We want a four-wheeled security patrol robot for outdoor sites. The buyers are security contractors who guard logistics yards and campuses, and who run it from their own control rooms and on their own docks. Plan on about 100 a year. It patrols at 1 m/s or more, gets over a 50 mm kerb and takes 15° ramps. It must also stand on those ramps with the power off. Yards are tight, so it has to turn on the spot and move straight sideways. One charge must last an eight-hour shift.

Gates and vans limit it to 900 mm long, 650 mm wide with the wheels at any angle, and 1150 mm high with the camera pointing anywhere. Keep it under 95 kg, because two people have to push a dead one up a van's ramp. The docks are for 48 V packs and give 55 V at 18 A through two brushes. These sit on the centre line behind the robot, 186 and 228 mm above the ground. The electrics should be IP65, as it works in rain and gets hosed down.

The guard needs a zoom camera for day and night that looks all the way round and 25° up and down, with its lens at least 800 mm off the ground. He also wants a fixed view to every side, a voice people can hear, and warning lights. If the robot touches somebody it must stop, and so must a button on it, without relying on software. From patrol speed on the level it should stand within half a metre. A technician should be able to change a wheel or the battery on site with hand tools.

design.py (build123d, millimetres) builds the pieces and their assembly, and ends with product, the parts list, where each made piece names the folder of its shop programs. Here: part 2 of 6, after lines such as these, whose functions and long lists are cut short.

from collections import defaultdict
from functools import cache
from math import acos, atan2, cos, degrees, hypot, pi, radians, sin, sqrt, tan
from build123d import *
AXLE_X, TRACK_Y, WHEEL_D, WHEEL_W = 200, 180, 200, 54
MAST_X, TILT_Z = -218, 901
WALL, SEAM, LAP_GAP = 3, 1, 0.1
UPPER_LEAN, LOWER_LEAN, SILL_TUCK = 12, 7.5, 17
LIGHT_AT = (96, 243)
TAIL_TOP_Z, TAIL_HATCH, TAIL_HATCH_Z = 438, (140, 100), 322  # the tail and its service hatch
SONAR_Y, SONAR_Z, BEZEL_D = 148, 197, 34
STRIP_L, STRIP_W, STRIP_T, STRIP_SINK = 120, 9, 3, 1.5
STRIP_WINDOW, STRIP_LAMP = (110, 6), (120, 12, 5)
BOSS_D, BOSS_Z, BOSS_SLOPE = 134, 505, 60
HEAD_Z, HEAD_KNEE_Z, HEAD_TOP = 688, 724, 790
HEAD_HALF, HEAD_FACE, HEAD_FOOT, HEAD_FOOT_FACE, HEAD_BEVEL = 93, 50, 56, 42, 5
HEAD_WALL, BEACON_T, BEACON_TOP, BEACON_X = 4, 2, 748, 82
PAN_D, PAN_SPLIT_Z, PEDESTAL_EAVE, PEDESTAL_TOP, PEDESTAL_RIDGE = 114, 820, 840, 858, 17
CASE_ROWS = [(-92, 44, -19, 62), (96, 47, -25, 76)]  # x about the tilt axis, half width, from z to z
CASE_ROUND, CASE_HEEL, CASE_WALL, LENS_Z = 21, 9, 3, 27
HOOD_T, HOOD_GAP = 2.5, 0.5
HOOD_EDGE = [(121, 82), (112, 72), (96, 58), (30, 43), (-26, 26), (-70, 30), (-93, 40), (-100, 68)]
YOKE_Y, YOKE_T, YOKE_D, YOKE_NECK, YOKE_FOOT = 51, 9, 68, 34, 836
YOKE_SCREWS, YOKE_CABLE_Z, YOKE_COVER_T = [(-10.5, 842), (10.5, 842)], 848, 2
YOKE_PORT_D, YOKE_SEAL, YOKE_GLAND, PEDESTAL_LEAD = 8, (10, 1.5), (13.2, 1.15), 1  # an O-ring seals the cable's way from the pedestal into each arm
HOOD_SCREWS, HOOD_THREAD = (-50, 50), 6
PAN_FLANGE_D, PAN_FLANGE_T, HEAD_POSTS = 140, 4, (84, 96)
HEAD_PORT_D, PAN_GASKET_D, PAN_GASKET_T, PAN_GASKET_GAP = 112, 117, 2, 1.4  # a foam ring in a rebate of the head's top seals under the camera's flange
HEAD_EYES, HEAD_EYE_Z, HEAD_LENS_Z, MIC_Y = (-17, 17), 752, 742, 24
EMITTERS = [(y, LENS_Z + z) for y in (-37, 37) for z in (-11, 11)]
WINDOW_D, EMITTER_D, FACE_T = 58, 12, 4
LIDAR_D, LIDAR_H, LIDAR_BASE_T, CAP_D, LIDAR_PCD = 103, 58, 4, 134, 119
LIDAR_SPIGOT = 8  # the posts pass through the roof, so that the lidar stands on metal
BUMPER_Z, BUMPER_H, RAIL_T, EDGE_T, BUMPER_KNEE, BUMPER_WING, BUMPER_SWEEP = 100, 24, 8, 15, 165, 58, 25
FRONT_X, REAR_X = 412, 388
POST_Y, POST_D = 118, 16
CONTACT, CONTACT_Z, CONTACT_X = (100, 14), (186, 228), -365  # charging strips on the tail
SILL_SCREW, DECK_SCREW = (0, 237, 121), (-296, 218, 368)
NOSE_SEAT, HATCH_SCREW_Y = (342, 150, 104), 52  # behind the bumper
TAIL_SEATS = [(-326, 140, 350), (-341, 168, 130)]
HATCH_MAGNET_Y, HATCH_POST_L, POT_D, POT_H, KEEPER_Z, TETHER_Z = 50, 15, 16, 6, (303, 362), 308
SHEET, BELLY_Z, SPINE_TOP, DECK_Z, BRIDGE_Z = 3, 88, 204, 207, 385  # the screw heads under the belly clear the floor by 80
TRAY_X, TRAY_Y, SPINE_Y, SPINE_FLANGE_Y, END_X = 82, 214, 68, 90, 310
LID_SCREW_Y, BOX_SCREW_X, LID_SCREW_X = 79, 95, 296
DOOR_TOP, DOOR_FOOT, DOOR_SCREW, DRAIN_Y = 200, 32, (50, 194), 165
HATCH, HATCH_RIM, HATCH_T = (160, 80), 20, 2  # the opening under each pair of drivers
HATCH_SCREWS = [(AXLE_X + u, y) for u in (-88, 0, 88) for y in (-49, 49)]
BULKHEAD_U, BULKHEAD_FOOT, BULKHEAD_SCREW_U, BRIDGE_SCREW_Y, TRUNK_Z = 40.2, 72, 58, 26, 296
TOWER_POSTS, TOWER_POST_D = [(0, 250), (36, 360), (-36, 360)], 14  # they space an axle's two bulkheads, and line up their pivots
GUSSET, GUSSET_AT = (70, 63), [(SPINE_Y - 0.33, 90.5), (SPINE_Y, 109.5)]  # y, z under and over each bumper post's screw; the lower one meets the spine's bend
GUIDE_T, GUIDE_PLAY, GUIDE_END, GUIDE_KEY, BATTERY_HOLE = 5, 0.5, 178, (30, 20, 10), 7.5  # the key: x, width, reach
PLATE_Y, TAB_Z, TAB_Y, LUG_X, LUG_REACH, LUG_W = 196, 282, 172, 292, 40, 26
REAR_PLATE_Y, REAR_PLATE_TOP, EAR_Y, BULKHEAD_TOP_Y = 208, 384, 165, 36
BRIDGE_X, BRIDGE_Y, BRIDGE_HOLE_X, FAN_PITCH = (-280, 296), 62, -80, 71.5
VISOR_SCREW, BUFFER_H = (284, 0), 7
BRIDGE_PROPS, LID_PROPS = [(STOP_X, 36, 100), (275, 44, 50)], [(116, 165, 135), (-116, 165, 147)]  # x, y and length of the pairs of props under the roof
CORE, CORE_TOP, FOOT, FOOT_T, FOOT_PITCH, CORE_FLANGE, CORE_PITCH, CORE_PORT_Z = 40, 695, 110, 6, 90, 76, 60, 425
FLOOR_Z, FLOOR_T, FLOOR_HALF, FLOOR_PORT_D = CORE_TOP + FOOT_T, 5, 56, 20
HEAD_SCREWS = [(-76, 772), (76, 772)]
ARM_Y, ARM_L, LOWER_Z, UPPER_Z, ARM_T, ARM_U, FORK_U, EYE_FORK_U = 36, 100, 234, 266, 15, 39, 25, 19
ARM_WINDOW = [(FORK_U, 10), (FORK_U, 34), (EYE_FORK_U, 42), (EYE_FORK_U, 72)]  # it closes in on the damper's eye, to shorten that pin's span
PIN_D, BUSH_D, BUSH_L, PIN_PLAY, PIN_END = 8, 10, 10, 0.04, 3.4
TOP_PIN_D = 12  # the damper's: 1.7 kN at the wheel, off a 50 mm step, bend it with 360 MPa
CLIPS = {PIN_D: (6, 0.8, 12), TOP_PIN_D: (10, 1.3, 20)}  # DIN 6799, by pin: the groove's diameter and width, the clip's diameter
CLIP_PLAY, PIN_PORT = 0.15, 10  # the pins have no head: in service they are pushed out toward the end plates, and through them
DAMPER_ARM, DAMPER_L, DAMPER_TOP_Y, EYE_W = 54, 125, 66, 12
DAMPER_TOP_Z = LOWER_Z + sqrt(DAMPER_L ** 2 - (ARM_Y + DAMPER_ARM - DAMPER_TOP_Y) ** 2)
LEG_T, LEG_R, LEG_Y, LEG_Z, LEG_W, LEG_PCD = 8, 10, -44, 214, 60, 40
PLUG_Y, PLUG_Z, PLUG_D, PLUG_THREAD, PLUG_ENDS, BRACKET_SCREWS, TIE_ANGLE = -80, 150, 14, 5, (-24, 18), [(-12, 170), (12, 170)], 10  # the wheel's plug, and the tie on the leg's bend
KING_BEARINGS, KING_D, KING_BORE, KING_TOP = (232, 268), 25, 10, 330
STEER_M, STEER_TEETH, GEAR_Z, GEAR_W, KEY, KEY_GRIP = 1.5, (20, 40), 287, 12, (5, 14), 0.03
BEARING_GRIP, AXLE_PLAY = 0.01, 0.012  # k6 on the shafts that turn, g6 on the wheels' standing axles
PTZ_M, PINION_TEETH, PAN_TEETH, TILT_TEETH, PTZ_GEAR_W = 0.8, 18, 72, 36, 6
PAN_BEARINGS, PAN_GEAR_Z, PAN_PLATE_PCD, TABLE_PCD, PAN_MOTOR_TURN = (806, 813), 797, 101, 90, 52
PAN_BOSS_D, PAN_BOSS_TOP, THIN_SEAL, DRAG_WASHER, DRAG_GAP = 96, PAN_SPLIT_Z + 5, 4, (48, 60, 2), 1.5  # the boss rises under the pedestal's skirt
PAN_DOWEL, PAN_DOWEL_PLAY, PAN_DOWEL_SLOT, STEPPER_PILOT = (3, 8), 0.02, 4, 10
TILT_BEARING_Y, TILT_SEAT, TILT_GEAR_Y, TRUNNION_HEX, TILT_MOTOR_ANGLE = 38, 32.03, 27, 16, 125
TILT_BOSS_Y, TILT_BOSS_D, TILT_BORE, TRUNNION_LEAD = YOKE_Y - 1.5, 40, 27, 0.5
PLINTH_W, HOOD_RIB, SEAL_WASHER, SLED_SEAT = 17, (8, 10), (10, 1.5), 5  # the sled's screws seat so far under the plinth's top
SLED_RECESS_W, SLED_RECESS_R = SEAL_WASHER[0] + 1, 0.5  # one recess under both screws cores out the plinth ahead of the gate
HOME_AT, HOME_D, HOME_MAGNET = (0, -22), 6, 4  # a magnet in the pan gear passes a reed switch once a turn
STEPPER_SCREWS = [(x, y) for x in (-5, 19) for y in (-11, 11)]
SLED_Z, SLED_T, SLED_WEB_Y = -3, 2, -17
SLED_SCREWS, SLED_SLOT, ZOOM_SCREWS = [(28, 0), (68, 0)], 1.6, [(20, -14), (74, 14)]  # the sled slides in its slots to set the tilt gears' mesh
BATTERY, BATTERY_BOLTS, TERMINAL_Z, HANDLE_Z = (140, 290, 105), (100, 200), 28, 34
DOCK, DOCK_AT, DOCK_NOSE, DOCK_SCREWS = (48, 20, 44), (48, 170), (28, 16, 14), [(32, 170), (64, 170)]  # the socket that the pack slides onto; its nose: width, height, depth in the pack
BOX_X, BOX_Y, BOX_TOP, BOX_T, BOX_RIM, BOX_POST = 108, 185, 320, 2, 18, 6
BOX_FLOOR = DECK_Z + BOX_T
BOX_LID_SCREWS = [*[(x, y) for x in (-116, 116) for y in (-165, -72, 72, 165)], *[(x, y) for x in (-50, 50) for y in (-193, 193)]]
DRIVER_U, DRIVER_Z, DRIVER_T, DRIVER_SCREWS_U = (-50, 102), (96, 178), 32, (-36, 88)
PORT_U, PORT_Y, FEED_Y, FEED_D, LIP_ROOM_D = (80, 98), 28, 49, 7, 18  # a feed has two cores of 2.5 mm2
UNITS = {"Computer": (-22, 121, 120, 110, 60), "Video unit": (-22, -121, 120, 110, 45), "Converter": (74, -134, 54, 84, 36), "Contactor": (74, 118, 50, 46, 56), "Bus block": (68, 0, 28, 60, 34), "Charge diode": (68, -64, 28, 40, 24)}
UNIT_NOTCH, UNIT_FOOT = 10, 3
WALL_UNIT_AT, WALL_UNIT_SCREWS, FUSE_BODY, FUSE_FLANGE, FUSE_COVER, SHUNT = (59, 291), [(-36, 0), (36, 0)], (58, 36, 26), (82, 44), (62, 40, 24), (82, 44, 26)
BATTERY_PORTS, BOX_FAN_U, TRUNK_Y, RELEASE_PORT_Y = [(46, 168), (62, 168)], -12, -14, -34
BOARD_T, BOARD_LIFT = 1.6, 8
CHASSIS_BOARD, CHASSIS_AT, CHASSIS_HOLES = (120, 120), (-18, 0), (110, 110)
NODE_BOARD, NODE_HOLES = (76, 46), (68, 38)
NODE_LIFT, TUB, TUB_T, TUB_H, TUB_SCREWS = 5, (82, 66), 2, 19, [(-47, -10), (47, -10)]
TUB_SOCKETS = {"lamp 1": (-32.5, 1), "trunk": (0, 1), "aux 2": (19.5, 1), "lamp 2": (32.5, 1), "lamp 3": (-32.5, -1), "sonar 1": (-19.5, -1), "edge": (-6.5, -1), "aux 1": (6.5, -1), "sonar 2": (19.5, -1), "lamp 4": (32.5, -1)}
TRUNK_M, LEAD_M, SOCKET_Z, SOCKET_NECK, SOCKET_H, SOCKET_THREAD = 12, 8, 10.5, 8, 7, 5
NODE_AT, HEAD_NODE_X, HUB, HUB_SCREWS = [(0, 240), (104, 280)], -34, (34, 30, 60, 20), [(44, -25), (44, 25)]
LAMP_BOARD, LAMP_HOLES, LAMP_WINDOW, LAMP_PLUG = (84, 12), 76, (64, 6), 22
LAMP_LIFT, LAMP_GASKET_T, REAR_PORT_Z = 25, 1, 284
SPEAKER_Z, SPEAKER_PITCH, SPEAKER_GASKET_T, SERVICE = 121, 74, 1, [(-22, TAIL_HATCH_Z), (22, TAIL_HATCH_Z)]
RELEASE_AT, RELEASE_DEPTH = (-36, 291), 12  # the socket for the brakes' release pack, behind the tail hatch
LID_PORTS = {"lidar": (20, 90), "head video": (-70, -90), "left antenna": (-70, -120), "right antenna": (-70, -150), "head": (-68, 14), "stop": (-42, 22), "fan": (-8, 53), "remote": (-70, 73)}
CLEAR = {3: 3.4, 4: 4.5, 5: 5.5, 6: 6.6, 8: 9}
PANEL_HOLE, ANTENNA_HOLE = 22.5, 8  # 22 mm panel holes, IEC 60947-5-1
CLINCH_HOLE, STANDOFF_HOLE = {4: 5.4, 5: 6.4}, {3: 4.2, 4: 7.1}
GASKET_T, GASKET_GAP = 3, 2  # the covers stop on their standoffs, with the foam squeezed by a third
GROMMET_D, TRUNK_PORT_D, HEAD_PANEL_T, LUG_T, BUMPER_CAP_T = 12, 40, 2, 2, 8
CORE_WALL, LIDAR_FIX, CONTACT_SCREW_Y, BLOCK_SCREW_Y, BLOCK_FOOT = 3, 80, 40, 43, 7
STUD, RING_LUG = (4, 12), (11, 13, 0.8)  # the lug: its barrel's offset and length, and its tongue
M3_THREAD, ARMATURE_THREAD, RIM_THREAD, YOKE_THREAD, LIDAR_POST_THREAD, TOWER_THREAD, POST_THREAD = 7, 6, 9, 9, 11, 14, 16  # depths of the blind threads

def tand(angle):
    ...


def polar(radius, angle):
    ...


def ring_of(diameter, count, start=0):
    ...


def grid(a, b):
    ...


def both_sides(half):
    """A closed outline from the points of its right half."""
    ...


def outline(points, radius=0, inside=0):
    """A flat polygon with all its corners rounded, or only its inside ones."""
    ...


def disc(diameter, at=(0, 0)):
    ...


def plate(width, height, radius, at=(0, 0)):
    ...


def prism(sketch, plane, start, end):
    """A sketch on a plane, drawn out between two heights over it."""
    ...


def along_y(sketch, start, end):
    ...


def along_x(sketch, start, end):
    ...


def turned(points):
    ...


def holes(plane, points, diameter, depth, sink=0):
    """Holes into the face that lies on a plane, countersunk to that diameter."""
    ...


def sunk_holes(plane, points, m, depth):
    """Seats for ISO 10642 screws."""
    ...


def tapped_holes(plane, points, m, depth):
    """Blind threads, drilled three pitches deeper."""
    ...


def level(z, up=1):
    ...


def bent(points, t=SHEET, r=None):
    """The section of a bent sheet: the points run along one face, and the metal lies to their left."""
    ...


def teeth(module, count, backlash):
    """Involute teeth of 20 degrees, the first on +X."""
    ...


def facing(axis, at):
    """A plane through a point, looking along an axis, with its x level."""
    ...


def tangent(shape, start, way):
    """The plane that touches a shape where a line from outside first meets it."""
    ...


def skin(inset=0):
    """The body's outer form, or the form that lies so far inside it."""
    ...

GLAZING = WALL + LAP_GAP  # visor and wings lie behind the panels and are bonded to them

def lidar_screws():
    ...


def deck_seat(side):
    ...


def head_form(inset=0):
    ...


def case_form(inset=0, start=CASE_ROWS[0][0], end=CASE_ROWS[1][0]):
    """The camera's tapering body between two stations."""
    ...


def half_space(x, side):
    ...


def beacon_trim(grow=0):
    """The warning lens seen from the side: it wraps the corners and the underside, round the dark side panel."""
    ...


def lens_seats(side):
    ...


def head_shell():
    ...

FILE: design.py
def make_head_back():
    with BuildPart() as back:
        add(head_shell())
        add(half_space(-HEAD_FACE, -1), mode=Mode.INTERSECT)
        add(holes(Plane.YZ.offset(-HEAD_FACE), HEAD_SCREWS, 4, 10) + holes(Plane.YZ.offset(-HEAD_FACE - 5), HEAD_SCREWS, 7.5, 40), mode=Mode.SUBTRACT)
    return back.part


@cache
def make_warning_lens():
    """Two screws hold it from below; it comes off before the head's back does."""
    with BuildPart() as lens:
        add(head_form())
        add(along_y(beacon_trim(), 30, 120), mode=Mode.INTERSECT)
        add(head_form(BEACON_T), mode=Mode.SUBTRACT)
        for seat in lens_seats(1):
            add(prism(disc(5.5), seat, -BEACON_T - LAP_GAP, 0))
            add(holes(seat, [(0, 0)], 2.6, HEAD_WALL), mode=Mode.SUBTRACT)
    return lens.part


def make_head_panel():
    """The dark panel round each side camera."""
    with BuildPart() as panel:
        with BuildSketch():
            top, foot = HEAD_TOP - HEAD_BEVEL - HEAD_LENS_Z, HEAD_KNEE_Z - HEAD_LENS_Z - 4
            add(outline(both_sides([(HEAD_FACE - 11, foot), (HEAD_FACE - 1, foot + 10), (HEAD_FACE - 1, top)]), 2))
            Circle(19.3, mode=Mode.SUBTRACT)
        extrude(amount=HEAD_PANEL_T)
    return panel.part


def make_mast_core():
    with BuildPart() as core:
        with BuildSketch(level(BRIDGE_Z + SHEET + FOOT_T)):
            RectangleRounded(CORE, CORE, CORE_WALL)
            Rectangle(CORE - 2 * CORE_WALL, CORE - 2 * CORE_WALL, mode=Mode.SUBTRACT)
        extrude(amount=CORE_TOP - BRIDGE_Z - SHEET - FOOT_T)
        add(holes(Plane.YZ.offset(CORE / 2), [(0, CORE_PORT_Z)], FLOOR_PORT_D, 5), mode=Mode.SUBTRACT)
    return core.part


def make_mast_foot():
    with BuildPart() as foot:
        with BuildSketch():
            RectangleRounded(FOOT, FOOT, 8)
            with Locations(*grid(FOOT_PITCH, FOOT_PITCH)):
                Circle(CLEAR[8] / 2, mode=Mode.SUBTRACT)
            with Locations(*both_ways(-AXLE_X - BULKHEAD_SCREW_U - MAST_X, BRIDGE_SCREW_Y)):  # room for the bridge's screws
                Circle(6, mode=Mode.SUBTRACT)
            Circle(5, mode=Mode.SUBTRACT)  # drain
        extrude(amount=FOOT_T)
    return foot.part


def both_ways(x, y):
    return [(x, y), (x, -y)]


def make_mast_flange():
    with BuildPart() as flange:
        with BuildSketch():
            RectangleRounded(CORE_FLANGE, CORE_FLANGE, 9)
            Circle(14, mode=Mode.SUBTRACT)
            with Locations(*grid(CORE_PITCH, CORE_PITCH)):
                Circle(4 / 2, mode=Mode.SUBTRACT)  # M4
        extrude(amount=FOOT_T)
    return flange.part


def head_node_holes():
    return [(HEAD_NODE_X + x, y) for x, y in grid(*reversed(NODE_HOLES))]


def make_head_floor():
    with BuildPart() as floor:
        with BuildSketch() as sketch:
            Rectangle(2 * FLOOR_HALF + 6, 2 * FLOOR_HALF)
            chamfer(sketch.vertices(), 10)
            Circle(FLOOR_PORT_D / 2, mode=Mode.SUBTRACT)
            for points, d in ((grid(*HEAD_POSTS), 4), ([*head_node_holes(), *HUB_SCREWS], 3)):
                with Locations(*points):
                    Circle(d / 2, mode=Mode.SUBTRACT)
        extrude(amount=FLOOR_T)
        add(sunk_holes(level(FLOOR_T), grid(CORE_PITCH, CORE_PITCH), 4, FLOOR_T), mode=Mode.SUBTRACT)
    return floor.part


PAN_BASE = [(46, HEAD_TOP, 0.5), (PAN_FLANGE_D / 2, HEAD_TOP, 0.5), (PAN_FLANGE_D / 2, HEAD_TOP + PAN_FLANGE_T, 1), (PAN_D / 2, HEAD_TOP + PAN_FLANGE_T), (PAN_D / 2, PAN_SPLIT_Z, 1),
            (PAN_BOSS_D / 2, PAN_SPLIT_Z), (PAN_BOSS_D / 2, PAN_BOSS_TOP, 0.5), (18.49, PAN_BOSS_TOP, 0.5), (18.49, PAN_BEARINGS[0]), (16.5, PAN_BEARINGS[0]), (16.5, PAN_BEARINGS[0] - 2), (46, PAN_BEARINGS[0] - 2)]


def make_pan_base():
    with BuildPart() as base:
        add(turned(PAN_BASE))
        add(holes(level(HEAD_TOP + PAN_FLANGE_T), grid(*HEAD_POSTS), CLEAR[4], PAN_FLANGE_T), mode=Mode.SUBTRACT)
        add(tapped_holes(level(HEAD_TOP, -1), ring_of(PAN_PLATE_PCD, 4, 45), 3, M3_THREAD), mode=Mode.SUBTRACT)
        add(holes(level(HEAD_TOP, -1), pan_dowels(), PAN_DOWEL[0] - 0.02, PAN_DOWEL[1]), mode=Mode.SUBTRACT)
    return base.part


def make_pan_gasket():
    """Squeezed by 30 %, it keeps the rain that stands on the head off the node board and the camera hub."""
    with BuildPart() as gasket:
        with BuildSketch():
            Circle(PAN_GASKET_D / 2)
            Circle(HEAD_PORT_D / 2, mode=Mode.SUBTRACT)
        extrude(amount=PAN_GASKET_T)
    return gasket.part


def pan_dowels():
    return ring_of(PAN_PLATE_PCD, 2, 90)


def pan_dowel_slot():
    """The motor's plate takes its first dowel in a hole, and its second in a slot that points at the first."""
    with BuildSketch() as slot:
        with Locations(pan_dowels()[1]):
            SlotOverall(PAN_DOWEL_SLOT, PAN_DOWEL[0] + PAN_DOWEL_PLAY, rotation=90)
    return slot.sketch


def make_drag_washer():
    """Felt, squeezed by a quarter under the table: its drag keeps the pan still within the gears' play."""
    bore, outside, thickness = DRAG_WASHER
    with BuildPart() as washer:
        with BuildSketch():
            Circle(outside / 2)
            Circle(bore / 2, mode=Mode.SUBTRACT)
        extrude(amount=thickness)
    return washer.part


def pan_motor_place():
    return Pos(-PTZ_M * (PAN_TEETH + PINION_TEETH) / 2, 0, HEAD_TOP - SHEET) * Rot(0, 0, PAN_MOTOR_TURN)


def pan_motor_screws():
    return [tuple((pan_motor_place() * Pos(*point)).position)[:2] for point in STEPPER_SCREWS]


def make_pan_plate():
    with BuildPart() as cover:
        with BuildSketch(level(HEAD_TOP - SHEET)):
            Circle(55)
            Circle(7.1, mode=Mode.SUBTRACT)
            with Locations(tuple(pan_motor_place().position)[:2]):
                Circle(STEPPER_PILOT / 2, mode=Mode.SUBTRACT)
            with Locations(pan_dowels()[0]):
                Circle((PAN_DOWEL[0] + PAN_DOWEL_PLAY) / 2, mode=Mode.SUBTRACT)
            add(pan_dowel_slot(), mode=Mode.SUBTRACT)
            with Locations(HOME_AT):
                Circle(HOME_D / 2 + 0.1, mode=Mode.SUBTRACT)
            with Locations(*ring_of(PAN_PLATE_PCD, 4, 45)):
                Circle(CLEAR[3] / 2, mode=Mode.SUBTRACT)
        extrude(amount=SHEET)
        add(sunk_holes(level(HEAD_TOP), pan_motor_screws(), 3, SHEET), mode=Mode.SUBTRACT)
    return cover.part


TABLE_Z = PAN_BOSS_TOP + DRAG_GAP
PAN_SPINDLE = [(7, HEAD_TOP + 0.6, 0.3), (10, HEAD_TOP + 0.6, 0.8), (10, PAN_GEAR_Z + 2.5), (10.52, PAN_GEAR_Z + 3.5), (10.52, PAN_BEARINGS[0] + 0.3), ((25 + BEARING_GRIP) / 2, PAN_BEARINGS[0] + 0.3, 0.5),
               ((25 + BEARING_GRIP) / 2, PAN_SPLIT_Z), (14, PAN_SPLIT_Z, 0.5), (14, TABLE_Z), (49.95, TABLE_Z, 0.3), (49.95, TABLE_Z + 4, 0.5), (7, TABLE_Z + 4, 0.5)]


def make_pan_spindle():
    with BuildPart() as spindle:
        add(turned(PAN_SPINDLE))
        add(sunk_holes(level(TABLE_Z, -1), ring_of(TABLE_PCD, 4, 45), 3, 4), mode=Mode.SUBTRACT)
    return spindle.part


def gear_blank(module, count, bore, width, hub_d, hub_l):
    """Teeth from z = 0 up, and the hub below them."""
    return [(bore / 2, -hub_l, 0.3), (hub_d / 2, -hub_l, 0.3), (hub_d / 2, 0), (module * (count + 2) / 2, 0), (module * (count + 2) / 2, width), (bore / 2, width, 0.3)]


def gear(module, count, bore, width, hub_d=0, hub_l=0):
    with BuildPart() as wheel:
        add(prism(teeth(module, count, module / 12), Plane.XY, 0, width))
        if hub_l:
            add(turned([(0, -hub_l), (hub_d / 2, -hub_l, 0.3), (hub_d / 2, 0), (0, 0)]))
        add(turned([(0, -hub_l), (bore / 2 + 0.3, -hub_l), (bore / 2, 0.3 - hub_l), (bore / 2, width - 0.3), (bore / 2 + 0.3, width), (0, width)]), mode=Mode.SUBTRACT)
    return wheel.part


# Gears: module, teeth, bore, width, hub diameter and length
PAN_GEAR = (PTZ_M, PAN_TEETH, 21, PTZ_GEAR_W, 28, 3)
TILT_GEAR = (PTZ_M, TILT_TEETH, TRUNNION_HEX, PTZ_GEAR_W, 23, 4.8)
STEPPER_PINION = (PTZ_M, PINION_TEETH, 6, PTZ_GEAR_W, 12, 6)
STEER_GEAR = (STEER_M, STEER_TEETH[1], 20, GEAR_W, 30, GEAR_Z - KING_BEARINGS[1] - 12)
STEER_PINION = (STEER_M, STEER_TEETH[0], 8, GEAR_W, 20, 6)


def make_pan_gear():
    with BuildPart() as wheel:
        add(gear(*PAN_GEAR))
        add(holes(level(0, -1), [HOME_AT], HOME_MAGNET + 0.1, PTZ_GEAR_W), mode=Mode.SUBTRACT)
    return wheel.part


def make_tilt_gear():
    with BuildPart() as wheel:
        add(gear(*TILT_GEAR))
        with BuildSketch():
            RegularPolygon((TRUNNION_HEX + 0.1) / 2, 6, major_radius=False)
        extrude(amount=10, both=True, mode=Mode.SUBTRACT)
    return wheel.part


@cache
def make_stepper_pinion():
    with BuildPart() as pinion:
        add(gear(*STEPPER_PINION))
        add(holes(Plane.YZ.offset(7), [(0, -3)], 3, 7), mode=Mode.SUBTRACT)  # M3 set screw
    return pinion.part


PEDESTAL = [(50, PAN_SPLIT_Z + 0.5, 0.3), (PAN_D / 2, PAN_SPLIT_Z + 0.5, 1), (PAN_D / 2, PEDESTAL_TOP), (0, PEDESTAL_TOP), (0, PEDESTAL_TOP - 6), (20, PEDESTAL_TOP - 6), (20, PEDESTAL_EAVE - 1), (40, PEDESTAL_EAVE - 1), (40, TABLE_Z + 4), (50, TABLE_Z + 4)]


def pedestal_gable():
    fall = (PEDESTAL_TOP - PEDESTAL_EAVE) / (PAN_D / 2 - PEDESTAL_RIDGE)
    return outline(both_sides([(60, 800), (60, PEDESTAL_EAVE - 3 * fall), (PEDESTAL_RIDGE - 3, PEDESTAL_TOP + 3 * fall)]))


def make_pedestal():
    with BuildPart() as pedestal:
        add(turned(PEDESTAL))
        add(along_y(pedestal_gable(), -60, 60), mode=Mode.INTERSECT)
        add(tapped_holes(level(TABLE_Z + 4, -1), ring_of(TABLE_PCD, 4, 45), 3, M3_THREAD), mode=Mode.SUBTRACT)
        for side in (1, -1):
            flat = facing((0, side, 0), (0, side * YOKE_Y, 0))
            add(prism(plate(80, 40, 0, (0, YOKE_FOOT + 20)), flat, 0, 10), mode=Mode.SUBTRACT)
            add(along_x(outline([(side * YOKE_Y, PEDESTAL_TOP - PEDESTAL_LEAD), (side * YOKE_Y, PEDESTAL_TOP), (side * (YOKE_Y - PEDESTAL_LEAD), PEDESTAL_TOP)]), -40, 40), mode=Mode.SUBTRACT)
            add(tapped_holes(flat, YOKE_SCREWS, 4, YOKE_THREAD) + holes(flat, [(0, YOKE_CABLE_Z)], YOKE_PORT_D, 36), mode=Mode.SUBTRACT)
    return pedestal.part


def yoke_outline():
    """An arm seen from outside, about the tilt axis."""
    with BuildSketch() as arm:
        Circle(YOKE_D / 2)
        add(plate(YOKE_NECK, TILT_Z - YOKE_FOOT, 0, (0, (YOKE_FOOT - TILT_Z) / 2)))
        fillet([v for v in arm.vertices() if -YOKE_D / 2 < v.Y < -5], 10)
    return arm.sketch


def yoke_channel():
    with BuildSketch() as channel:
        add(plate(TILT_Z - YOKE_CABLE_Z + 9, 9, 4.5).rotate(Axis.Z, 90).translate((0, (YOKE_CABLE_Z - TILT_Z) / 2)))
        Circle(13)
    return channel.sketch


YOKE_PORT = (0, YOKE_CABLE_Z - TILT_Z)
# The trunnion's steps from the arm's inner face: diameter, length to its end
TRUNNION = [(24, YOKE_Y - TILT_BEARING_Y - 7), (20 + BEARING_GRIP, YOKE_Y - TILT_BEARING_Y)]
TRUNNION_END = YOKE_Y - TILT_GEAR_Y + 0.5


def trunnion_hex():
    with BuildSketch() as end:
        RegularPolygon(TRUNNION_HEX / 2, 6, major_radius=False)
    return end.sketch


@cache
def make_yoke_arm():
    with BuildPart() as arm:
        add(prism(yoke_outline(), Plane.XY, 0, YOKE_T))
        for d, length in TRUNNION:
            add(turned([(0, -length), (d / 2, -length, TRUNNION_LEAD), (d / 2, 0), (0, 0)]))
        with BuildPart():
            add(prism(trunnion_hex(), Plane.XY, -TRUNNION_END, 0))
            add(turned([(0, -TRUNNION_END), (TRUNNION_HEX / 2 + 2, -TRUNNION_END, 2 + TRUNNION_LEAD), (TRUNNION_HEX / 2 + 2, 0), (0, 0)]), mode=Mode.INTERSECT)
        add([prism(yoke_channel(), Plane.XY, 3, YOKE_T), rod(YOKE_GLAND[0], 0, YOKE_GLAND[1], YOKE_PORT)], mode=Mode.SUBTRACT)
        add(holes(level(3), [(0, 0)], 12, 30) + holes(level(3), [YOKE_PORT], YOKE_PORT_D, 3), mode=Mode.SUBTRACT)
        add(sunk_holes(level(YOKE_T), [(x, z - TILT_Z) for x, z in YOKE_SCREWS], 4, YOKE_T), mode=Mode.SUBTRACT)
    return arm.part


def make_yoke_cover():
    with BuildPart() as cover:
        add(prism(yoke_outline(), Plane.XY, 0, YOKE_COVER_T))
    return cover.part


def hood_seats():
    (x0, _, _, z0), (x1, _, _, z1) = CASE_ROWS
    return [Plane((x, 0, z0 + (z1 - z0) * (x - x0) / (x1 - x0)), (0, 1, 0), (z0 - z1, 0, x1 - x0)) for x in HOOD_SCREWS]


CASE_REAR, CASE_MOUTH = CASE_ROWS[0][0], CASE_ROWS[1][0] - FACE_T


def case_bosses():
    return [facing((0, side, 0), (0, side * TILT_BEARING_Y, 0)) for side in (1, -1)]


def case_body(mouth):
    with BuildPart() as body:
        add(case_form(0, CASE_REAR, mouth))
        fillet(body.faces().sort_by(Axis.X)[0].edges(), CASE_HEEL)
        add([prism(disc(TILT_BOSS_D), boss, -10, TILT_BOSS_Y - TILT_BEARING_Y) for boss in case_bosses()])
    return body.part


def case_room(end):
    """The sled's plinth, the bearings' pads and the hood's rib run back to the rear wall, so that the core draws out by the mouth."""
    (rib_w, rib_h), plinth_end = HOOD_RIB, SLED_SCREWS[-1][0] + PLINTH_W / 2 + 1
    with BuildPart() as room:
        add(case_form(CASE_WALL, CASE_REAR + CASE_WALL, end))
        fillet(room.faces().sort_by(Axis.X)[0].edges(), CASE_HEEL - CASE_WALL)
        add(block(200, PLINTH_W, -30, SLED_Z, (plinth_end - 100, 0), PLINTH_W / 2), mode=Mode.SUBTRACT)
        fillet(room.edges(Select.NEW), 1)
        add(prism(plate(rib_w, 200, 3, (0, 100 - rib_w / 2)), hood_seats()[-1], -rib_h, 0), mode=Mode.SUBTRACT)
        fillet(room.edges(Select.NEW), 1)
        for side in (1, -1):
            pad = plate(200, TILT_BOSS_D - 2, TILT_BOSS_D / 2 - 1, (TILT_BOSS_D / 2 - 101, 0))
            add(along_y(pad, *sorted((side * (TILT_BEARING_Y - 2), side * YOKE_Y))), mode=Mode.SUBTRACT)
    return room.part


def sled_recess(foot):
    """The screws' slots, and under them the recess in which sealing washers cover them wherever the sled stands."""
    (rear, _), (front, _) = SLED_SCREWS
    with BuildPart() as recess:
        add(block(front - rear + SLED_RECESS_W + SLED_SLOT, SLED_RECESS_W, foot, SLED_Z - SLED_SEAT, ((rear + front) / 2, 0), SLED_RECESS_W / 2))
        fillet(recess.faces().sort_by(Axis.Z)[-1].edges(), SLED_RECESS_R)
        add([block(CLEAR[3] + SLED_SLOT, CLEAR[3], foot, SLED_Z, point, CLEAR[3] / 2) for point in SLED_SCREWS])
    return recess.part


def make_camera_case():
    """Cast aluminium: zoom block and stepper pass their heat to it by the sled, the emitters by the face; 15 W warm it by 20 K."""
    with BuildPart() as case:
        add(case_body(CASE_MOUTH))
        add(case_room(CASE_MOUTH + 1), mode=Mode.SUBTRACT)
        for boss in case_bosses():
            add(holes(boss.offset(TILT_BOSS_Y - TILT_BEARING_Y), [(0, 0)], TILT_SEAT, TILT_BOSS_Y - TILT_BEARING_Y, TILT_SEAT + 2 * TRUNNION_LEAD) + holes(boss, [(0, 0)], TILT_BORE, 3), mode=Mode.SUBTRACT)
        add(sled_recess(-40), mode=Mode.SUBTRACT)
        for seat in hood_seats():
            add(tapped_holes(seat.offset(1), [(0, 0)], 3, HOOD_THREAD + 1), mode=Mode.SUBTRACT)
    return case.part


def make_camera_face():
    _, y, low, high = CASE_ROWS[1]
    with BuildPart() as face:
        with BuildSketch():
            add(plate(2 * y - 0.4, high - low - 0.6, CASE_ROUND, (0, (low + high - 0.2) / 2)))
            add(disc(WINDOW_D, (0, LENS_Z)), mode=Mode.SUBTRACT)
            with Locations(*EMITTERS):
                Circle(EMITTER_D / 2, mode=Mode.SUBTRACT)
        extrude(amount=FACE_T)
    return face.part


def make_camera_hood():
    (nose, _), (tail, _) = HOOD_EDGE[0], HOOD_EDGE[-1]
    with BuildPart() as hood:
        add(case_form(-HOOD_GAP - HOOD_T, tail, nose))
        add(case_form(-HOOD_GAP, tail - 1, nose + 1), mode=Mode.SUBTRACT)
        add(along_y(outline([*HOOD_EDGE, (tail - 1, 100), (nose + 1, 100)]), -60, 60), mode=Mode.INTERSECT)
        for seat in hood_seats():
            add(prism(disc(10), seat, 0, HOOD_GAP + 1))
            add(holes(seat.offset(4), [(0, 0)], 3.3, 5), mode=Mode.SUBTRACT)
    return hood.part


def tilt_motor_plane():
    """The stepper's face, with its body toward the camera's rear."""
    x, z = polar(PTZ_M * (TILT_TEETH + PINION_TEETH) / 2, TILT_MOTOR_ANGLE)
    return Plane((x, SLED_WEB_Y, z), (-1, 0, 0), (0, -1, 0))


def make_camera_sled():
    with BuildPart() as sled:
        add(prism(outline([(-46, -12), (-4, -12), (-4, -9), (2, -9), (2, -24), (88, -24), (88, 24), (12, 24), (12, 6), (-46, 6)]), Plane.XY, SLED_Z, SLED_Z + SLED_T))
        add(along_x(bent([(SLED_WEB_Y - SLED_T, 34), (SLED_WEB_Y - SLED_T, SLED_Z), (-10, SLED_Z)], SLED_T, 2), -46, -4))
        add(holes(level(SLED_Z + SLED_T), [*SLED_SCREWS, *ZOOM_SCREWS], CLEAR[3], SLED_T), mode=Mode.SUBTRACT)
        web = tilt_motor_plane().offset(SLED_T)
        add(holes(web, [(0, 0)], STEPPER_PILOT, SLED_T) + holes(web, STEPPER_SCREWS, CLEAR[3], SLED_T), mode=Mode.SUBTRACT)
    return sled.part


LIDAR_CAP = [(0, 0), (LIDAR_D / 2 + 0.05, 0), (LIDAR_D / 2 + 0.05, -2, 0.5), (CAP_D / 2, -2, 0.5), (CAP_D / 2, 1), (CAP_D / 2 - 9, 8), (30, 11), (0, 11)]
LIDAR_POST_L = BOSS_Z - BRIDGE_Z - SHEET
LIDAR_POST = [(0, 0), (7, 0, 0.5), (7, LIDAR_POST_L - WALL, 0.5), (LIDAR_SPIGOT / 2, LIDAR_POST_L - WALL), (LIDAR_SPIGOT / 2, LIDAR_POST_L, 0.5), (0, LIDAR_POST_L)]

def make_lidar_base():
    with BuildPart() as base:
        with BuildSketch():
            Circle(BOSS_D / 2 - 1)
            Circle(10, mode=Mode.SUBTRACT)
        extrude(amount=LIDAR_BASE_T)
        add(sunk_holes(level(LIDAR_BASE_T), ring_of(LIDAR_PCD, 4, 45), 4, LIDAR_BASE_T) + sunk_holes(level(0, -1), ring_of(LIDAR_FIX, 3), 4, LIDAR_BASE_T), mode=Mode.SUBTRACT)
    return base.part


def make_lidar_cap():
    with BuildPart() as cap:
        add(turned(LIDAR_CAP))
    return cap.part


def make_lidar_post():
    with BuildPart() as post:
        add(turned(LIDAR_POST))
        add(tapped_holes(level(0, -1), [(0, 0)], 4, LIDAR_POST_THREAD) + tapped_holes(level(LIDAR_POST_L), [(0, 0)], 4, LIDAR_POST_THREAD), mode=Mode.SUBTRACT)
    return post.part


# ================================================================ Fittings of the shell
def make_light_strip():
    with BuildPart() as strip:
        with BuildSketch():
            SlotOverall(STRIP_L, STRIP_W)
        extrude(amount=STRIP_T)
    return strip.part


def make_speaker_gasket():
    """It seals the two screw holes that lead into the front spine."""
    with BuildPart() as gasket:
        with BuildSketch():
            Circle(30)
            RectangleRounded(SPEAKER_PITCH + 10, 14, 4)
            with GridLocations(SPEAKER_PITCH, 0, 2, 1):
                Circle(CLEAR[3] / 2, mode=Mode.SUBTRACT)
        extrude(amount=SPEAKER_GASKET_T)
    return gasket.part


def make_lamp_gasket():
    """It beds a strip lamp on the panel's rough back, and keeps the light in and the spray out."""
    with BuildPart() as gasket:
        with BuildSketch():
            RectangleRounded(*STRIP_LAMP[:2], 2)
            SlotOverall(*STRIP_WINDOW, mode=Mode.SUBTRACT)
        extrude(amount=LAMP_GASKET_T)
    return gasket.part


BEZEL = [(11, -24, 0.3), (BEZEL_D / 2 - 0.05, -24, 1), (BEZEL_D / 2 - 0.05, 0, 2), (11, 0, 0.5)]
SONAR_X = (376, -370)


def make_sensor_bezel():
    with BuildPart() as bezel:
        add(turned(BEZEL))
    return bezel.part


@cache
def lug_plane(end):
    """Where a lug is bonded inside the left side; it hangs under its tab, so that the side drops out from under the roof."""
    touch = tangent(skin(WALL + LAP_GAP), (end * LUG_X, 400, TAB_Z - SHEET - LUG_T - 14), (0, -1, 0))
    outward = Vector(touch.z_dir.X, touch.z_dir.Y, 0).normalized()
    return Plane(touch.origin + Vector(0, 0, 14) - outward * (14 * touch.z_dir.Z / hypot(touch.z_dir.X, touch.z_dir.Y)), outward.cross(Vector(0, 0, 1)), (0, 0, 1))


def make_panel_lug():
    lean = tand(UPPER_LEAN)
    with BuildPart() as lug:
        add(along_x(bent([(26 * lean, -26), (-LUG_T * lean, LUG_T), (-LUG_REACH - 9, LUG_T)], LUG_T), -LUG_W / 2, LUG_W / 2))
        add(holes(level(LUG_T), [(0, -LUG_REACH)], 6.6, LUG_T), mode=Mode.SUBTRACT)
    return lug.part


def make_visor_lug():
    """It ties the visor's top to the bridge."""
    z = BRIDGE_Z + SHEET + LUG_T
    top, foot = (tangent(skin(GLAZING + WALL + 2 * LAP_GAP), (400, LUG_W / 2, level_z), (-1, 0, 0)).origin.X for level_z in (z, z - 28))
    with BuildPart() as lug:
        add(along_y(bent([(foot, z - 28), (top, z), (VISOR_SCREW[0] - 9, z)], LUG_T), -LUG_W / 2, LUG_W / 2))
        add(holes(level(z), [VISOR_SCREW], 6.6, LUG_T), mode=Mode.SUBTRACT)
    return lug.part


def lug_screw(end, side=1):
    point = lug_plane(end).from_local_coords((0, -LUG_REACH))
    return (point.X, side * point.Y)


def rail_line(x):
    """A line across the robot that sweeps back at both ends, so far ahead of the rail's back."""
    knee = BUMPER_KNEE + x * tand(BUMPER_SWEEP / 2)
    wing = BUMPER_WING + x * tand(BUMPER_SWEEP / 2)
    tip = (x - wing * sin(radians(BUMPER_SWEEP)), knee + wing * cos(radians(BUMPER_SWEEP)))
    return [tip, (x, knee), (x, -knee), (tip[0], -tip[1])]


def make_bumper_rail():
    with BuildPart() as rail:
        add(prism(bent(rail_line(0), RAIL_T, LEG_R), Plane.XY, -BUMPER_H / 2, BUMPER_H / 2))
        add(holes(Plane.YZ.offset(RAIL_T), [(0, 0)], GROMMET_D, RAIL_T), mode=Mode.SUBTRACT)
    return rail.part


def make_safety_edge():
    with BuildPart() as edge:
        add(prism(bent(rail_line(RAIL_T), EDGE_T, LEG_R + RAIL_T), Plane.XY, -BUMPER_H / 2, BUMPER_H / 2))
        front = edge.faces().filter_by(lambda face: abs(face.normal_at().Z) < 0.1 and face.normal_at().X > 0.8)
        fillet(front.edges().filter_by(lambda e: abs(e.center().Z) > 1), 6)
    return edge.part


def make_bumper_cap():
    with BuildPart() as cap:
        with BuildSketch():
            RectangleRounded(RAIL_T + EDGE_T + 1, BUMPER_H + 1, 3)
        extrude(amount=BUMPER_CAP_T)
    return cap.part


def post_outline(x):
    length = x - EDGE_T - RAIL_T - END_X - SHEET
    return [(0, 0), (POST_D / 2, 0, 0.5), (POST_D / 2, length, 0.5), (0, length)]


def bumper_post(x):
    with BuildPart() as post:
        add(turned(post_outline(x)))
        add(tapped_holes(level(0, -1), [(0, 0)], 8, POST_THREAD), mode=Mode.SUBTRACT)
    return post.part


def make_front_post():
    return bumper_post(FRONT_X)


def make_rear_post():
    return bumper_post(REAR_X)


CONTACT_MID, CONTACT_DEPTH = sum(CONTACT_Z) / 2, -CONTACT_X - END_X - SHEET


def make_contact_block():
    """An insulator on the rear plate, with a finger through the tail for each charging strip."""
    rows = [z - CONTACT_MID for z in CONTACT_Z]
    with BuildPart() as block:
        add(prism(plate(CONTACT[0] + 6, rows[1] - rows[0] + CONTACT[1] + 6, 6.5), Plane.XY, 0, CONTACT_DEPTH - 12))
        for y in rows:
            add(prism(plate(CONTACT[0] + 6, CONTACT[1] + 6, 6.5, (0, y)), Plane.XY, 0, CONTACT_DEPTH))
        add(prism(plate(64, rows[1] - rows[0] + CONTACT[1], 4), Plane.XY, 0, CONTACT_DEPTH - 15), mode=Mode.SUBTRACT)
        add([prism(plate(RING_LUG[0] + 11, 11, 5.5, (RING_LUG[0] / 2, y)), level(CONTACT_DEPTH), -20, 0) for y in rows], mode=Mode.SUBTRACT)  # room for stud, lug and nut
        add(holes(level(CONTACT_DEPTH), [(x, y) for x in (-CONTACT_SCREW_Y, CONTACT_SCREW_Y) for y in rows], 2.8, 16), mode=Mode.SUBTRACT)
        add(holes(level(BLOCK_FOOT), both_sides([(BLOCK_SCREW_Y, 0)]), 3.6, BLOCK_FOOT) + holes(level(CONTACT_DEPTH), both_sides([(BLOCK_SCREW_Y, 0)]), 9, CONTACT_DEPTH - BLOCK_FOOT), mode=Mode.SUBTRACT)
        add(along_y(plate(30, 40, 4, (0, 0)), 20, 40), mode=Mode.SUBTRACT)
    return block.part


def make_contact_strip():
    with BuildPart() as strip:
        add(prism(plate(*CONTACT, 4), Plane.XY, 0, SHEET))
        add(holes(level(SHEET), both_sides([(CONTACT_SCREW_Y, 0)]), 3.8, SHEET, 7) + holes(level(SHEET), [(0, 0)], STUD[0], SHEET), mode=Mode.SUBTRACT)
    return strip.part


# ================================================================ Frame
def make_battery_tray():
    """A channel across the robot; the battery slides out to the right. The bay is drained, not sealed."""
    with BuildPart() as tray:
        add(along_y(bent([(-TRAY_X, DECK_Z), (-TRAY_X, BELLY_Z), (TRAY_X, BELLY_Z), (TRAY_X, DECK_Z)]), -TRAY_Y, TRAY_Y))
        for points, d in ((grid(*BATTERY_BOLTS), BATTERY_HOLE), ([*grid(2 * DOOR_SCREW[0], 2 * DOOR_SCREW[1]), *DOCK_SCREWS], CLEAR[5]), (both_ways(0, DRAIN_Y), 8)):
            add(holes(level(BELLY_Z + SHEET), points, d, SHEET), mode=Mode.SUBTRACT)
    return tray.part


def make_battery_guide():
    """It leads the pack onto its socket and stops it over its bolt holes; the key keeps out a pack that is turned round."""
    inner, outer, stop, (x, width, reach) = BATTERY[0] / 2 + GUIDE_PLAY, TRAY_X - 2 * SHEET - 0.5, BATTERY[1] / 2, GUIDE_KEY
    with BuildPart() as guide:
        with BuildSketch(level(BELLY_Z + SHEET)):
            add(outline(both_sides([(outer, stop + 14), (outer, -GUIDE_END), (outer - 1.5, -GUIDE_END), (inner, 28 - GUIDE_END), (inner, stop)])))
            add(plate(width, 2 * reach, 3, (x, stop)))
        extrude(amount=GUIDE_T)
    return guide.part


def make_bumper_gusset():
    """It lies in the corner of end plate and spine, and carries a bumper post's load into the spine."""
    length, width = GUSSET
    with BuildPart() as gusset:
        with BuildSketch():
            add(outline([(0, 5), (0, width), (-5, width), (-length, 4), (-length, 0), (-5, 0)]))
        extrude(amount=SHEET / 2, both=True)
    return gusset.part


def door_nuts():
    """The faces and places of a battery door's nuts: two for its foot, and one for the side panel."""
    return [(level(BELLY_Z + 2 * SHEET), both_sides([DOOR_SCREW])), (facing((0, -1, 0), (0, TRAY_Y - SHEET, SILL_SCREW[2])), [(0, 0)])]


def make_battery_door():
    half, floor = TRAY_X - 2 * SHEET - 0.5, BELLY_Z + SHEET
    with BuildPart() as door:
        add(along_x(bent([(TRAY_Y - DOOR_FOOT, floor), (TRAY_Y, floor), (TRAY_Y, DOOR_TOP)]), -half, half))
        for face, points in door_nuts():
            add(holes(face, points, CLINCH_HOLE[5], SHEET), mode=Mode.SUBTRACT)
    return door.part


def lid_screws():
    return [p for x in (BOX_SCREW_X, AXLE_X - BULKHEAD_SCREW_U, AXLE_X + BULKHEAD_SCREW_U, LID_SCREW_X) for p in both_ways(x, LID_SCREW_Y)]


def driver_screws():
    return [(AXLE_X + u, sum(DRIVER_Z) / 2) for u in DRIVER_SCREWS_U]


def make_spine():
    inner, top = SPINE_Y, SPINE_TOP - SHEET
    with BuildPart() as spine:
        add(along_x(bent([(-SPINE_FLANGE_Y, top), (-inner, top), (-inner, BELLY_Z), (inner, BELLY_Z), (inner, top), (SPINE_FLANGE_Y, top)]), TRAY_X, END_X))
        add(holes(level(SPINE_TOP), lid_screws(), CLINCH_HOLE[5], SHEET) + holes(level(BELLY_Z + SHEET), HATCH_SCREWS, STANDOFF_HOLE[4], SHEET), mode=Mode.SUBTRACT)
        add(prism(plate(*HATCH, 8, (AXLE_X, 0)), Plane.XY, BELLY_Z, BELLY_Z + SHEET), mode=Mode.SUBTRACT)
        add(holes(Plane.XZ.offset(SPINE_Y), driver_screws(), CLEAR[4], 2 * SPINE_Y), mode=Mode.SUBTRACT)
    return spine.part


def hatch_outline(hole):
    with BuildSketch() as hatch:
        add(plate(HATCH[0] + 2 * HATCH_RIM, HATCH[1] + 2 * HATCH_RIM, 10, (AXLE_X, 0)))
        with Locations(*HATCH_SCREWS):
            Circle(hole / 2, mode=Mode.SUBTRACT)
    return hatch.sketch


def make_hatch_gasket():
    with BuildPart() as gasket:
        with BuildSketch(level(BELLY_Z - GASKET_T)):
            add(hatch_outline(STANDOFF_HOLE[4] + 0.4))
            add(plate(*HATCH, 8, (AXLE_X, 0)), mode=Mode.SUBTRACT)
        extrude(amount=GASKET_T)
    return gasket.part


HATCH_Z = BELLY_Z - GASKET_GAP - HATCH_T


def make_belly_hatch():
    with BuildPart() as hatch:
        add(prism(hatch_outline(CLEAR[4]), Plane.XY, HATCH_Z, HATCH_Z + HATCH_T))
    return hatch.part


def corner_ports():
    return [p for u in PORT_U for p in both_ways(AXLE_X + u, PORT_Y)]


def feed_ports():
    return [(BOX_SCREW_X, y) for y in (-FEED_Y, 0, FEED_Y)]


def make_spine_lid():
    with BuildPart() as lid:
        with BuildSketch(level(SPINE_TOP)):
            add(plate(END_X - TRAY_X - 1, 2 * SPINE_FLANGE_Y, 3, ((END_X + TRAY_X) / 2, 0)))
            for points, d in ((lid_screws(), CLEAR[5]), (corner_ports(), GROMMET_D), (feed_ports(), LIP_ROOM_D)):  # the last take the lips of the box's grommets
                with Locations(*points):
                    Circle(d / 2, mode=Mode.SUBTRACT)
        extrude(amount=DECK_Z - SPINE_TOP)
    return lid.part


def bulkhead_bores():
    """By diameter: the holes for the arms' pins and the posts, and those for the dampers' pins."""
    return {PIN_D: [*both_sides([(ARM_Y, LOWER_Z), (ARM_Y, UPPER_Z)]), *TOWER_POSTS], TOP_PIN_D: both_sides([(DAMPER_TOP_Y, DAMPER_TOP_Z)])}


def make_bulkhead():
    half = [(SPINE_FLANGE_Y, 200), (SPINE_FLANGE_Y, 219), (54, 238), (54, 325), (80, 343), (80, 371), (BULKHEAD_TOP_Y, 371), (BULKHEAD_TOP_Y, 390)]
    with BuildPart() as bulkhead:
        add(along_y(bent([(BULKHEAD_FOOT, BRIDGE_Z), (BULKHEAD_U, BRIDGE_Z), (BULKHEAD_U, DECK_Z), (BULKHEAD_FOOT, DECK_Z)]), -SPINE_FLANGE_Y, SPINE_FLANGE_Y))
        add(along_x(outline(both_sides(half), 4), 0, 100), mode=Mode.INTERSECT)
        web = Plane.YZ.offset(BULKHEAD_U + SHEET)
        for d, points in bulkhead_bores().items():
            add(holes(web, points, d, SHEET), mode=Mode.SUBTRACT)
        add(prism(plate(56, 64, 12, (0, TRUNK_Z + 14)), web, -SHEET, 0), mode=Mode.SUBTRACT)
        add(holes(level(DECK_Z + SHEET), both_ways(BULKHEAD_SCREW_U, LID_SCREW_Y), CLEAR[5], SHEET), mode=Mode.SUBTRACT)
        add(holes(level(BRIDGE_Z), both_ways(BULKHEAD_SCREW_U, BRIDGE_SCREW_Y), CLINCH_HOLE[5], SHEET), mode=Mode.SUBTRACT)
    return bulkhead.part


SPIGOT_R, SPIGOT_END = (PIN_D - PIN_PLAY) / 2, BULKHEAD_U + SHEET - 0.5
TOWER_POST = [(0, -SPIGOT_END), (SPIGOT_R, -SPIGOT_END, 0.3), (SPIGOT_R, -BULKHEAD_U), (TOWER_POST_D / 2, -BULKHEAD_U, 0.5), (TOWER_POST_D / 2, BULKHEAD_U, 0.5), (SPIGOT_R, BULKHEAD_U), (SPIGOT_R, SPIGOT_END, 0.3), (0, SPIGOT_END)]


def make_tower_post():
    with BuildPart() as post:
        add(turned(TOWER_POST))
        for end in (1, -1):
            add(tapped_holes(level(end * SPIGOT_END, end), [(0, 0)], 6, TOWER_THREAD), mode=Mode.SUBTRACT)
    return post.part


def end_face(end):
    """The outer face of the front or the rear plate, seen from outside."""
    return facing((end, 0, 0), (end * (END_X + SHEET), 0, 0))


def node_on_plate(end):
    """The rear tub stands on end, with its trunk toward the plate's middle."""
    return Pos(*NODE_AT[end < 0]) * Rot(0, 0, 90 * (end < 0))


def node_holes(end):
    return [tuple((node_on_plate(end) * Pos(*point)).position)[:2] for point in TUB_SCREWS]


def lamp_holes():
    return both_sides([(LIGHT_AT[0] + u, LIGHT_AT[1]) for u in (-LAMP_HOLES / 2, LAMP_HOLES / 2)])


def end_plate(end, half, width, bores):
    """A plate across the spine's end, with a tab for each side's lug."""
    with BuildPart() as sheet:
        add(along_x(outline(both_sides(half)), *sorted((end * END_X, end * (END_X + SHEET)))))
        line = [(end * (END_X + SHEET), TAB_Z - 20), (end * (END_X + SHEET), TAB_Z), (end * (LUG_X - 16), TAB_Z)]
        for side in (1, -1):
            add(along_y(bent(line[::end]), *sorted((side * TAB_Y - side * 6 * (end > 0), side * width))))
            add(holes(level(TAB_Z), [lug_screw(end, side)], CLINCH_HOLE[5], SHEET), mode=Mode.SUBTRACT)
        for points, d in [*bores, (PLATE_NUTS[end], CLINCH_HOLE[5]), (PLATE_THREADS[end], 3), (both_sides([(POST_Y, BUMPER_Z)]), CLEAR[8]), (both_sides([(SONAR_Y, SONAR_Z)]), 40)]:
            add(holes(end_face(end), points, d, SHEET), mode=Mode.SUBTRACT)
    return sheet.part


# By end: the places of the M5 clinch nuts, and of the M3 threads
PLATE_NUTS = {1: both_sides([NOSE_SEAT[1:], (HATCH_SCREW_Y, BUMPER_Z)]), -1: both_sides([*[seat[1:] for seat in TAIL_SEATS], (HATCH_MAGNET_Y, TAIL_HATCH_Z)])}
PLATE_THREADS = {1: [*both_sides([(SPEAKER_PITCH / 2, SPEAKER_Z)]), *lamp_holes(), *node_holes(1)], -1: [*both_sides([(BLOCK_SCREW_Y, CONTACT_MID)]), *node_holes(-1)]}


def make_front_plate():
    half = [(170, BELLY_Z), (PLATE_Y, 120), (PLATE_Y, TAB_Z - 14), (TAB_Y - 6, TAB_Z - 14), (150, TAB_Z - 14), (150, 258)]
    return end_plate(1, half, PLATE_Y, [(both_sides([(ARM_Y, LOWER_Z)]), PIN_PORT)])


def ear_face(side):
    return deck_seat(side).offset(EAR_Y - DECK_SCREW[1])


def make_rear_plate():
    half = [(170, BELLY_Z), (REAR_PLATE_Y - 12, 120), (REAR_PLATE_Y, 200), (REAR_PLATE_Y, TAB_Z - 14), (EAR_Y - 11, TAB_Z - 14), (EAR_Y - 11, REAR_PLATE_TOP), (80, REAR_PLATE_TOP), (60, 350)]
    with BuildPart() as sheet:
        add(end_plate(-1, half, REAR_PLATE_Y, [(SERVICE, PANEL_HOLE), ([RELEASE_AT], PLUG_D + 0.4), ([(0, REAR_PORT_Z)], TRUNK_PORT_D), (both_sides([(ARM_Y, LOWER_Z), (ARM_Y, UPPER_Z)]), PIN_PORT)]))
        for side in (1, -1):  # ears for the deck's screws
            line = [(-END_X - SHEET, side * (EAR_Y - 20)), (-END_X - SHEET, side * EAR_Y), (DECK_SCREW[0] + 13, side * EAR_Y)]
            add(prism(bent(line[::-side]), Plane.XY, DECK_SCREW[2] - 10, REAR_PLATE_TOP))
            add(holes(ear_face(side), [(0, 0)], CLINCH_HOLE[5], SHEET), mode=Mode.SUBTRACT)
    return sheet.part


def bridge_screws():
    return [p for x in (-AXLE_X, AXLE_X) for u in (-BULKHEAD_SCREW_U, BULKHEAD_SCREW_U) for p in both_ways(x + u, BRIDGE_SCREW_Y)]


def mast_bolts():
    return [(MAST_X + x, y) for x, y in grid(FOOT_PITCH, FOOT_PITCH)]


FAN_X, FAN_H = -6, 25


def fan_screws():
    return [(FAN_X + x, y) for x, y in grid(FAN_PITCH, FAN_PITCH)]


def bridge_nuts():
    return {4: [*fan_screws(), *[point for x, y, _ in BRIDGE_PROPS for point in both_ways(x, y)]], 5: [VISOR_SCREW]}


def make_bridge():
    top, nuts = level(BRIDGE_Z + SHEET), [(points, CLINCH_HOLE[m]) for m, points in bridge_nuts().items()]
    with BuildPart() as bridge:
        add(along_x(bent([(-BRIDGE_Y, BRIDGE_Z + 20), (-BRIDGE_Y, BRIDGE_Z), (BRIDGE_Y, BRIDGE_Z), (BRIDGE_Y, BRIDGE_Z + 20)]), *BRIDGE_X))
        for points, d in ((bridge_screws(), CLEAR[5]), (mast_bolts(), CLEAR[8]), (lidar_screws(), CLEAR[4]), *nuts, ([(FAN_X, 0)], 76), ([(BRIDGE_HOLE_X, 0)], TRUNK_PORT_D), ([(MAST_X, 0)], 10)):
            add(holes(top, points, d, SHEET), mode=Mode.SUBTRACT)
    return bridge.part


def unit_screws(name):
    x, y, _, width, _ = UNITS[name]
    return [(x, y + k * (width - UNIT_NOTCH) / 2) for k in (1, -1)]


def box_nuts():
    return [point for name in UNITS for point in unit_screws(name)]


def chassis_holes():
    return [(CHASSIS_AT[0] + x, CHASSIS_AT[1] + y) for x, y in grid(*CHASSIS_HOLES)]


def floor_ports():
    return [*BATTERY_PORTS, *[(end * x, y) for end in (1, -1) for x, y in feed_ports()]]


def wall_unit(side):
    """The outer face of a side wall, where a unit is screwed to it."""
    x, z = WALL_UNIT_AT
    return facing((0, side, 0), (x, side * BOX_Y, z))


def wall_ports():
    return [facing((end, 0, 0), (end * BOX_X, y, z)) for end, y, z in ((1, TRUNK_Y, TRUNK_Z), (-1, TRUNK_Y, TRUNK_Z), (-1, 10, TRUNK_Z), (-1, 34, TRUNK_Z), (-1, RELEASE_PORT_Y, TRUNK_Z), (-1, -2, REAR_PORT_Z))]


def make_electronics_box():
    section = lambda half: bent([(-half, BOX_TOP - BOX_T), (-half, DECK_Z), (half, DECK_Z), (half, BOX_TOP - BOX_T)], BOX_T)
    with BuildPart() as box:
        add([along_y(section(BOX_X), BOX_POST - BOX_Y, BOX_Y - BOX_POST), along_x(section(BOX_Y), BOX_POST - BOX_X, BOX_X - BOX_POST)])
        for points, d in ((box_nuts(), CLINCH_HOLE[4]), (chassis_holes(), STANDOFF_HOLE[3]), (grid(2 * BOX_SCREW_X, 2 * LID_SCREW_Y), CLEAR[5]), (floor_ports(), GROMMET_D)):
            add(holes(level(BOX_FLOOR), points, d, BOX_T), mode=Mode.SUBTRACT)
        for port in wall_ports():
            add(holes(port, [(0, 0)], GROMMET_D, BOX_T), mode=Mode.SUBTRACT)
        add(prism(plate(FUSE_BODY[0] + 1, FUSE_BODY[1] + 1, 2), wall_unit(1), -BOX_T, 0), mode=Mode.SUBTRACT)
        add(holes(wall_unit(1), WALL_UNIT_SCREWS, CLINCH_HOLE[4], BOX_T) + holes(wall_unit(-1), WALL_UNIT_SCREWS, CLEAR[4], BOX_T), mode=Mode.SUBTRACT)
    return box.part


def make_box_corner():
    """A square bar that closes a corner of the box."""
    with BuildPart() as corner:
        add(prism(plate(BOX_POST, BOX_POST, 0), Plane.XY, DECK_Z, BOX_TOP - BOX_T))
    return corner.part


def box_outline(hole, ring=True):
    with BuildSketch() as rim:
        RectangleRounded(2 * (BOX_X + BOX_RIM), 2 * (BOX_Y + BOX_RIM), 20)
        with Locations(*BOX_LID_SCREWS):
            Circle(hole / 2, mode=Mode.SUBTRACT)
        if ring:
            RectangleRounded(2 * (BOX_X - BOX_T), 2 * (BOX_Y - BOX_T), 6, mode=Mode.SUBTRACT)
    return rim.sketch


def make_box_rim():
    with BuildPart() as rim:
        add(prism(box_outline(STANDOFF_HOLE[4]), Plane.XY, BOX_TOP - BOX_T, BOX_TOP))
    return rim.part


def make_box_gasket():
    with BuildPart() as gasket:
        add(prism(box_outline(STANDOFF_HOLE[4] + 0.4), Plane.XY, BOX_TOP, BOX_TOP + GASKET_T))
    return gasket.part


LID_Z = BOX_TOP + GASKET_GAP


def make_box_lid():
    with BuildPart() as lid:
        with BuildSketch(level(LID_Z)):
            add(box_outline(CLEAR[4], ring=False))
            with Locations(*LID_PORTS.values()):
                Circle(GROMMET_D / 2, mode=Mode.SUBTRACT)
        extrude(amount=BOX_T)
    return lid.part


def board(size, points):
    with BuildPart() as bare:
        with BuildSketch():
            RectangleRounded(*size, 2)
            with Locations(*points):
                Circle(1.6, mode=Mode.SUBTRACT)
        extrude(amount=BOARD_T)
    return bare.part


def make_chassis_board():
    return board(CHASSIS_BOARD, grid(*CHASSIS_HOLES))


def make_node_board():
    return board(NODE_BOARD, grid(*NODE_HOLES))


def tub_socket(name):
    """A socket's seat on the tub's wall, and its thread."""
    u, wall = TUB_SOCKETS[name]
    return facing((0, wall, 0), (u, wall * TUB[1] / 2, SOCKET_Z)), TRUNK_M if name == "trunk" else LEAD_M


def make_node_tub():
    """A node board in nose or tail is potted in it with the sockets' short wires; every lead unscrews outside the resin."""
    length, width = TUB
    with BuildPart() as tub:
        add([block(length, width, 0, TUB_H, radius=3), block(2 * TUB_SCREWS[1][0] + 9, 10, 0, SHEET, (0, TUB_SCREWS[1][1]), 4)])
        add(block(length - 2 * TUB_T, width - 2 * TUB_T, TUB_T, TUB_H), mode=Mode.SUBTRACT)
        for seat, m in map(tub_socket, TUB_SOCKETS):
            add(holes(seat, [(0, 0)], m + 0.2, TUB_T), mode=Mode.SUBTRACT)
        for point in grid(*NODE_HOLES):
            add([rod(6, TUB_T, NODE_LIFT, point), rod(2.8, NODE_LIFT, NODE_LIFT + 3, point)])
        add(holes(level(SHEET), TUB_SCREWS, CLEAR[3], SHEET), mode=Mode.SUBTRACT)
    return tub.part


def make_lamp_board():
    return board(LAMP_BOARD, both_sides([(LAMP_HOLES / 2, 0)]))


# ================================================================ Suspension
def arm_outline():
    """One arm from above, about its inner pivot: a window for the spring, and a fork round the steering housing."""
    reach = ARM_T / 2 + 0.5
    with BuildSketch() as arm:
        add(plate(2 * ARM_U, ARM_L + 2 * reach, 1, (0, ARM_L / 2)))
        add(outline(both_sides(ARM_WINDOW), 7), mode=Mode.SUBTRACT)
        add(plate(2 * FORK_U, 60, 4.5, (0, ARM_L - 14 + 30)), mode=Mode.SUBTRACT)
    return arm.sketch


def make_suspension_arm():
    with BuildPart() as arm:
        add(prism(arm_outline(), Plane.XY, -ARM_T / 2, ARM_T / 2))
        side = Plane.YZ.offset(ARM_U)
        add(holes(side, [(0, 0), (ARM_L, 0)], BUSH_D, 2 * ARM_U) + holes(side, [(DAMPER_ARM, 0)], PIN_D, 2 * ARM_U), mode=Mode.SUBTRACT)
    return arm.part


LONG_GRIP, SHORT_GRIP = 2 * (BULKHEAD_U + SHEET), 2 * ARM_U


def pin_outline(d, grip):
    r = (d - PIN_PLAY) / 2
    return [(0, PIN_END), (r, PIN_END, 0.8), (r, -grip - PIN_END, 0.8), (0, -grip - PIN_END)]


def pin_grooves(d, grip):
    """The upper flanks of the two grooves for DIN 6799 clips."""
    return [CLIP_PLAY + CLIPS[d][1], -grip - CLIP_PLAY]


def grooved_pin(d, grip):
    root, width, _ = CLIPS[d]
    with BuildPart() as pin:
        add(turned(pin_outline(d, grip)))
        for z in pin_grooves(d, grip):
            add(prism(disc(d + 1) - disc(root), Plane.XY, z - width, z), mode=Mode.SUBTRACT)
    return pin.part


def make_long_pin():
    return grooved_pin(PIN_D, LONG_GRIP)


def make_short_pin():
    return grooved_pin(PIN_D, SHORT_GRIP)


def make_damper_pin():
    return grooved_pin(TOP_PIN_D, LONG_GRIP)
